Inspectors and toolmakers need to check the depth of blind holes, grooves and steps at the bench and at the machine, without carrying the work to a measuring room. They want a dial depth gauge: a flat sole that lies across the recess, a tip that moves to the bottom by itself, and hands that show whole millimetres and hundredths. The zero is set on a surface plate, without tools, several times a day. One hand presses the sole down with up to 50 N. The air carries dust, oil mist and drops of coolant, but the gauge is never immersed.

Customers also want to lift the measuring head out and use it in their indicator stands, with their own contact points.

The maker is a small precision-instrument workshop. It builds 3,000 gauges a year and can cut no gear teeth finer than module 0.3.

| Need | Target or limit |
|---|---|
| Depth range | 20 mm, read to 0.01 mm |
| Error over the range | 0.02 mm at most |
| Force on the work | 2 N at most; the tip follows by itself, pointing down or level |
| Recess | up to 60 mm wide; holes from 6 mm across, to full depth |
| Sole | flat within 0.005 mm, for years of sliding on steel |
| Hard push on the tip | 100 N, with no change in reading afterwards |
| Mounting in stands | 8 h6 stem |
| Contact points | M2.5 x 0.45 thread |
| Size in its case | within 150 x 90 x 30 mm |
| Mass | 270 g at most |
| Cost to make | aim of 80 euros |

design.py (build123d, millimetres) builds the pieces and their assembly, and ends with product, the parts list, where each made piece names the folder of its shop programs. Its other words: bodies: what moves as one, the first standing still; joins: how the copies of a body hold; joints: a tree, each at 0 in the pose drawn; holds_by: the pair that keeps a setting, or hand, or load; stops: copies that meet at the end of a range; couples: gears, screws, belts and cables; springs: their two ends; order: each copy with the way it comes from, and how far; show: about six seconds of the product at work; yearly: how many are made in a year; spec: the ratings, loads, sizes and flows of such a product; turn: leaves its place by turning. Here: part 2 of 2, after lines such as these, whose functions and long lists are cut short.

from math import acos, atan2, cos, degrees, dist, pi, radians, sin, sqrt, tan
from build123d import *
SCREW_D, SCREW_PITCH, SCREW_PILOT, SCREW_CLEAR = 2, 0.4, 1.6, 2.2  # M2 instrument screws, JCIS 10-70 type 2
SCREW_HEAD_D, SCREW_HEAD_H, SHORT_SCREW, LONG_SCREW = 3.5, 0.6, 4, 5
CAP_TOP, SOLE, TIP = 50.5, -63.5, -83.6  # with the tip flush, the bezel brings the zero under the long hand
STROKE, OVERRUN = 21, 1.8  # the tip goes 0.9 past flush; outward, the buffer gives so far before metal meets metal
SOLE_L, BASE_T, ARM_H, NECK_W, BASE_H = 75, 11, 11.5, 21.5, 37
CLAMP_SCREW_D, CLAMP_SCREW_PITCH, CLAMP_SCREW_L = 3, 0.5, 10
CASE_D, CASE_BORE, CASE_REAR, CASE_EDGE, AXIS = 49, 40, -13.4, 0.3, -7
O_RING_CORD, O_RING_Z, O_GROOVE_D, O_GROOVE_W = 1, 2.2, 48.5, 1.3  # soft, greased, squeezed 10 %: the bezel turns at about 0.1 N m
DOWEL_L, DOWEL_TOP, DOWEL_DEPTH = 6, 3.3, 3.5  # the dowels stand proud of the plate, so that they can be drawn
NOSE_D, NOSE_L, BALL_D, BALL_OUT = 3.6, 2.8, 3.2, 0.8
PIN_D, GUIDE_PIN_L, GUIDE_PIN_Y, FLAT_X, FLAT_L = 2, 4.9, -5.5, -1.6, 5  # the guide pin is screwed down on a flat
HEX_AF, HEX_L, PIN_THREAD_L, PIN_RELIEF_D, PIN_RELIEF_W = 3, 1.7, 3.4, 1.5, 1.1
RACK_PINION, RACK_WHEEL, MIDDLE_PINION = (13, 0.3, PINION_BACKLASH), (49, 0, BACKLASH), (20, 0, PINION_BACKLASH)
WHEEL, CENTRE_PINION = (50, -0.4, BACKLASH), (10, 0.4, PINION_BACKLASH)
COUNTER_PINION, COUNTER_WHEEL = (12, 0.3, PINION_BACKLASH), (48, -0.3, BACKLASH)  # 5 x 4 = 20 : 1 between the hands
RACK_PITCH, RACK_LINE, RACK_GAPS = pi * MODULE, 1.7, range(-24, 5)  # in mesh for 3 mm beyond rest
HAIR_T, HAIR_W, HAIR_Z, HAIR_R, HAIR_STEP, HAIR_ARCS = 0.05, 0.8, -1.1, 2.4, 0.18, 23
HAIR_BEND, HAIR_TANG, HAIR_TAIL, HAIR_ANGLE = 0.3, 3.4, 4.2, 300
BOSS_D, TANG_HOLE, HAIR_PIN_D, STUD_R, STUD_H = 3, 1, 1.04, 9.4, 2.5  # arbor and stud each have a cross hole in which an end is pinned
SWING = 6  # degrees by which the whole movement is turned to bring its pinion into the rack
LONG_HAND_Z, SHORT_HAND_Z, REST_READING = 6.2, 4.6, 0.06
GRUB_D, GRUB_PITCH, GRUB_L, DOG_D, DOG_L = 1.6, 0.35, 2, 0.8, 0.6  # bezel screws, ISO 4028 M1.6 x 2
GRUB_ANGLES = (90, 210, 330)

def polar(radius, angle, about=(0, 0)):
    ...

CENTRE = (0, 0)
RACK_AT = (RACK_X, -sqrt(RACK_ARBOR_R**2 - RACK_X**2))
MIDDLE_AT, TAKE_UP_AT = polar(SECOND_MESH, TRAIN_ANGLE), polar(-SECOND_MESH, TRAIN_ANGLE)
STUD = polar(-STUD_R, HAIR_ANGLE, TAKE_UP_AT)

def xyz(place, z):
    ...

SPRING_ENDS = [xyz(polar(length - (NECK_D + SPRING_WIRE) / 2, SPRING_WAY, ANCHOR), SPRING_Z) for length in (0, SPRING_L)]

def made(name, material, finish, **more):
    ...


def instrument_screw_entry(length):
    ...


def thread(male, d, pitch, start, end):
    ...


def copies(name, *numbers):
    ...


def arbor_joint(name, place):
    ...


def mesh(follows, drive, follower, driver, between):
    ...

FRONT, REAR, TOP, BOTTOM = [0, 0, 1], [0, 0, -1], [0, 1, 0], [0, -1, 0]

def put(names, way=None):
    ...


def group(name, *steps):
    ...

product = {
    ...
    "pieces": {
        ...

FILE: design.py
        **made("Rack pinion", "stainless steel 420", "stainless steel"),
        **made("Middle pinion", "stainless steel 420", "stainless steel"),
        **made("Centre pinion", "stainless steel 420", "stainless steel"),
        **made("Take-up arbor", "stainless steel 420", "stainless steel"),
        **made("Rack wheel", "brass C360", "brass"),
        **made("Train wheel", "brass C360", "brass"),
        **made("Counter pinion", "brass C360", "brass"),
        **made("Counter wheel", "brass C360", "brass"),

        **made("Hairspring", "stainless spring steel 301", "stainless steel", flexible=True),
        **made("Hairspring stud", "brass C360", "brass"),
        **made("Inner dial", "aluminium 5052-H32", "white paint", inside="black paint"),
        **made("Scale ring", "aluminium 5052-H32", "white paint", inside="black paint"),
        **made("Wave washer", "phosphor bronze", "bronze", flexible=True),
        **made("Long hand", "aluminium 5052-H32", "black paint"),
        **made("Short hand", "aluminium 5052-H32", "black paint"),
        **made("Long hub", "nickel silver", "nickel silver", set=True),
        **made("Short hub", "nickel silver", "nickel silver", set=True),
        **made("Bezel", "brass C360", "chrome"),
        **made("Crystal", "acrylic", "clear"),
        **made("Guide pin", "stainless steel 303", "stainless steel", threads=thread(True, SCREW_D, SCREW_PITCH, PIN_RELIEF_W, PIN_THREAD_L)),
        "Clamp screw": {"bought": f"ISO4762 M3x{CLAMP_SCREW_L}", "finish": "stainless steel"},
        "Case screw": instrument_screw_entry(LONG_SCREW),
        "Movement screw": instrument_screw_entry(SHORT_SCREW),

        "Bezel screw": {"bought": f"ISO 4028 dog point set screw M{GRUB_D}x{GRUB_L} with locking patch", "material": "stainless steel 304",
                        "finish": "steel", "threads": thread(True, GRUB_D, GRUB_PITCH, 0, GRUB_L - DOG_L)},
        "Dowel": {"bought": f"ISO2338 {PIN_D}x{DOWEL_L}"},
        "Hairspring pin": {"bought": f"flat-sided brass taper pin for hairsprings {TANG_HOLE} x {BOSS_D}", "material": "brass C260", "finish": "brass"},
        "Tip ball": {"bought": f"BALL {BALL_D}"},
        "Jewel": {"bought": "ruby hole jewel 2.5 x 1 x 1", "material": "ruby", "finish": "#b01840 plastic", "grams": 0.02},
        "O-ring": {"bought": f"O-ring {O_GROOVE_D}x{O_RING_CORD} NBR 50 Shore A", "material": "rubber NBR", "finish": "black rubber"},
    },
    "bodies": {
        "frame": ["Base-1", "Case-1"],
        "spindle": ["Spindle-1", "Contact point-1", "Tip ball-1", "Guide pin-1", "Stop pin-1"],
        "rack arbor": ["Rack pinion-1", "Rack wheel-1"],
        "middle arbor": ["Middle pinion-1", "Train wheel-1", "Counter pinion-1"],
        "long hand": ["Centre pinion-1", "Long hub-1", "Long hand-1"],
        "take-up": ["Take-up arbor-1", "Train wheel-2", "Hairspring pin-1"],
        "short hand": ["Counter wheel-1", "Short hub-1", "Short hand-1"],
        "bezel": ["Bezel-1", "Crystal-1", "Scale ring-1", *copies("Bezel screw", 1, 2, 3)],  # the lug has a little play
    },
    "joins": [
        ["Base-1", "Stem-1", "clamp"], ["Clamp-1", "Stem-1", "clamp"],
        ["Stem-1", "Case-1", "press"], ["Upper bush-1", "Case-1", "press"],
        ["Dowel-1", "Case-1", "press"], ["Dowel-2", "Case-1", "press"],
        # Each of these pins wedges one end of the hairspring fast in its hole
        ["Hairspring pin-1", "Take-up arbor-1", "press"], ["Hairspring pin-2", "Hairspring stud-1", "press"],
        *[[name, "Main plate-1", "press"] for name in (*copies("Jewel", 1, 2, 3), *copies("Short pillar", 1, 2),
                                                       *copies("Long pillar", 1, 2), "Spring anchor-1", "Hairspring stud-1")],
        *[[name, "Train bridge-1", "press"] for name in copies("Jewel", 4, 5, 6)], ["Jewel-7", "Rack bridge-1", "press"],
        ["Stop pin-1", "Spindle-1", "press"], ["Contact point-1", "Tip ball-1", "stake"],
        ["Rack wheel-1", "Rack pinion-1", "press"], ["Train wheel-1", "Middle pinion-1", "press"],
        ["Counter pinion-1", "Middle pinion-1", "press"], ["Train wheel-2", "Take-up arbor-1", "press"],
        ["Long hub-1", "Long hand-1", "stake"], ["Long hub-1", "Centre pinion-1", "press"],
        ["Short hub-1", "Short hand-1", "stake"], ["Short hub-1", "Counter wheel-1", "press"],
        ["Crystal-1", "Bezel-1", "press"], ["Buffer-1", "Guide-1", "glue"],
    ],
    "joints": [
        {"name": "plunge", "type": "slide", "on": "frame", "moves": "spindle", "at": xyz(CENTRE, AXIS), "axis": TOP, "range": [0, STROKE]},
        arbor_joint("rack arbor", RACK_AT), arbor_joint("middle arbor", MIDDLE_AT), arbor_joint("take-up", TAKE_UP_AT),
        arbor_joint("long hand", CENTRE), arbor_joint("short hand", CENTRE),
        {**arbor_joint("bezel", CENTRE), "holds_by": ["O-ring-1", "Bezel-1"]},
    ],
    "stops": [{"joint": "plunge", "at": 0, "between": ["Guide pin-1", "Buffer-1"]},
              {"joint": "plunge", "at": STROKE, "between": ["Contact point-1", "Stem-1"]}],
    "couples": [
        {"follows": "rack arbor", "drive": "plunge", "ratio": -360 / (RACK_PINION[0] * RACK_PITCH), "between": ["Rack pinion-1", "Spindle-1"]},
        mesh("middle arbor", "rack arbor", MIDDLE_PINION, RACK_WHEEL, ["Middle pinion-1", "Rack wheel-1"]),
        mesh("long hand", "middle arbor", CENTRE_PINION, WHEEL, ["Centre pinion-1", "Train wheel-1"]),
        mesh("take-up", "long hand", WHEEL, CENTRE_PINION, ["Train wheel-2", "Centre pinion-1"]),
        mesh("short hand", "middle arbor", COUNTER_WHEEL, COUNTER_PINION, ["Counter wheel-1", "Counter pinion-1"]),
    ],
    "springs": [
        {"copy": "Return spring-1", "from": ["frame", SPRING_ENDS[0]], "to": ["spindle", SPRING_ENDS[1]]},
        {"copy": "Hairspring-1", "from": ["frame", xyz(STUD, HAIR_Z)], "to": ["take-up", xyz(polar(1, HAIR_ANGLE, TAKE_UP_AT), HAIR_Z)]},
    ],
    "order": [
        put("Case-1"), put("Stem-1", BOTTOM), put("Upper bush-1", TOP),
        {"put": ["Spindle-1"], "from": BOTTOM, "travel": 80},
        # While the stop pin is pressed in, the spindle lies on a V anvil that enters through the open front
        put("Stop pin-1", REAR), {"put": ["Guide pin-1"], "path": [[-PIN_THREAD_L - 1, 0, 0], [0, 0, -15]]},
        group("rack arbor", put("Rack pinion-1"), put("Rack wheel-1", FRONT)),
        group("middle arbor", put("Middle pinion-1"), put("Train wheel-1", REAR)),
        # The coils are lifted aside to feed the tang in and pin it, and later to feed the tail into the stud
        group("take-up", put("Take-up arbor-1"), {"put": ["Hairspring-1"], "path": [[*polar(4, HAIR_ANGLE), 0], [0, 0, 5]]},
              {"put": ["Hairspring pin-1"], "path": [[*polar(-4, HAIR_ANGLE), 0], [0, 0, 5]]}, put("Train wheel-2", REAR)),
        group("train bridge", put("Train bridge-1"), put(copies("Jewel", 4, 5, 6), REAR)),
        group("rack bridge", put("Rack bridge-1"), put("Jewel-7", REAR)),
        group("movement", put("Main plate-1"),
              put([*copies("Jewel", 1, 2, 3), *copies("Short pillar", 1, 2), *copies("Long pillar", 1, 2),
                   "Spring anchor-1", "Hairspring stud-1"], REAR),
              put("@rack arbor", REAR), put("@middle arbor", REAR), put("Centre pinion-1", REAR), put("@take-up", REAR),
              {"put": ["Hairspring pin-2"], "path": [[*polar(-4, HAIR_ANGLE), 0], [0, 0, -5]]},
              put("@train bridge", REAR), put("@rack bridge", REAR), put(copies("Movement screw", 1, 2, 3, 4), REAR),
              put("Counter pinion-1", FRONT)),
        # The finished movement is wound, held by a peg through plate and rack wheel, lowered clear of the spindle and turned into mesh
        {**put("@movement", FRONT), "turn": {"at": xyz(CENTRE, 0), "axis": FRONT, "angle": SWING}},
        put(copies("Dowel", 1, 2), FRONT), put(copies("Case screw", 5, 6, 7), FRONT),
        group("guide", put("Guide-1"), put("Buffer-1", [1, 0, 0])),
        {"put": ["@guide"], "path": [[0, -2.5, 0], [-3.3, 0, 0], [0, 0, -15]]}, put(copies("Movement screw", 5, 6), FRONT),
        put("Return spring-1", REAR),
        put("Counter wheel-1", FRONT), put("Inner dial-1", FRONT),
        put(copies("Movement screw", 7, 8), FRONT), put("Wave washer-1", FRONT), put("Scale ring-1", FRONT),
        group("short hand", put("Short hand-1"), put("Short hub-1", FRONT)), put("@short hand", FRONT),
        # An anvil strip between spindle and centre pinion takes the force of pressing on the long hand
        group("long hand", put("Long hand-1"), put("Long hub-1", FRONT)), put("@long hand", FRONT),
        put("O-ring-1", FRONT),
        group("bezel", put("Bezel-1"), put("Crystal-1", REAR)), put("@bezel", FRONT),
        *[put(f"Bezel screw-{k}", [*polar(1, angle), 0]) for k, angle in enumerate(GRUB_ANGLES, 1)],
        put("Gasket-1", REAR), put("Back-1", REAR), put(copies("Case screw", 1, 2, 3, 4), REAR), put("Cap-1", TOP),
        group("point", put("Tip ball-1"), put("Contact point-1", TOP)), put("@point", BOTTOM),
        {"put": ["Base-1"], "from": BOTTOM, "travel": 60}, put("Clamp-1", REAR), put(copies("Clamp screw", 1, 2), FRONT),
    ],
    "show": [
        {"move": {"plunge": 1.5}, "seconds": 1.2},
        {"move": {"plunge": SOLE - TIP}, "seconds": 1.8},  # flush with the sole
        {"move": {"bezel": 360 * ((REST_READING - SOLE + TIP) % 1 - 1)}, "seconds": 1},  # zero under the long hand
        {"move": {"plunge": 9.25}, "seconds": 1.5},  # the tip drops into a recess
        {"move": {"plunge": 0, "bezel": 0}, "seconds": 1.2},
    ],
    "spec": {"size": [SOLE_L, CAP_TOP - TIP, None], "grams": 238,
             "loads": [{"joint": "plunge", "newtons": 100}],  # a hand's full push on the tip
             "work": [{"drive": "plunge", "by": "finger", "out": "long hand", "travel": 360 * STROKE}]},
}
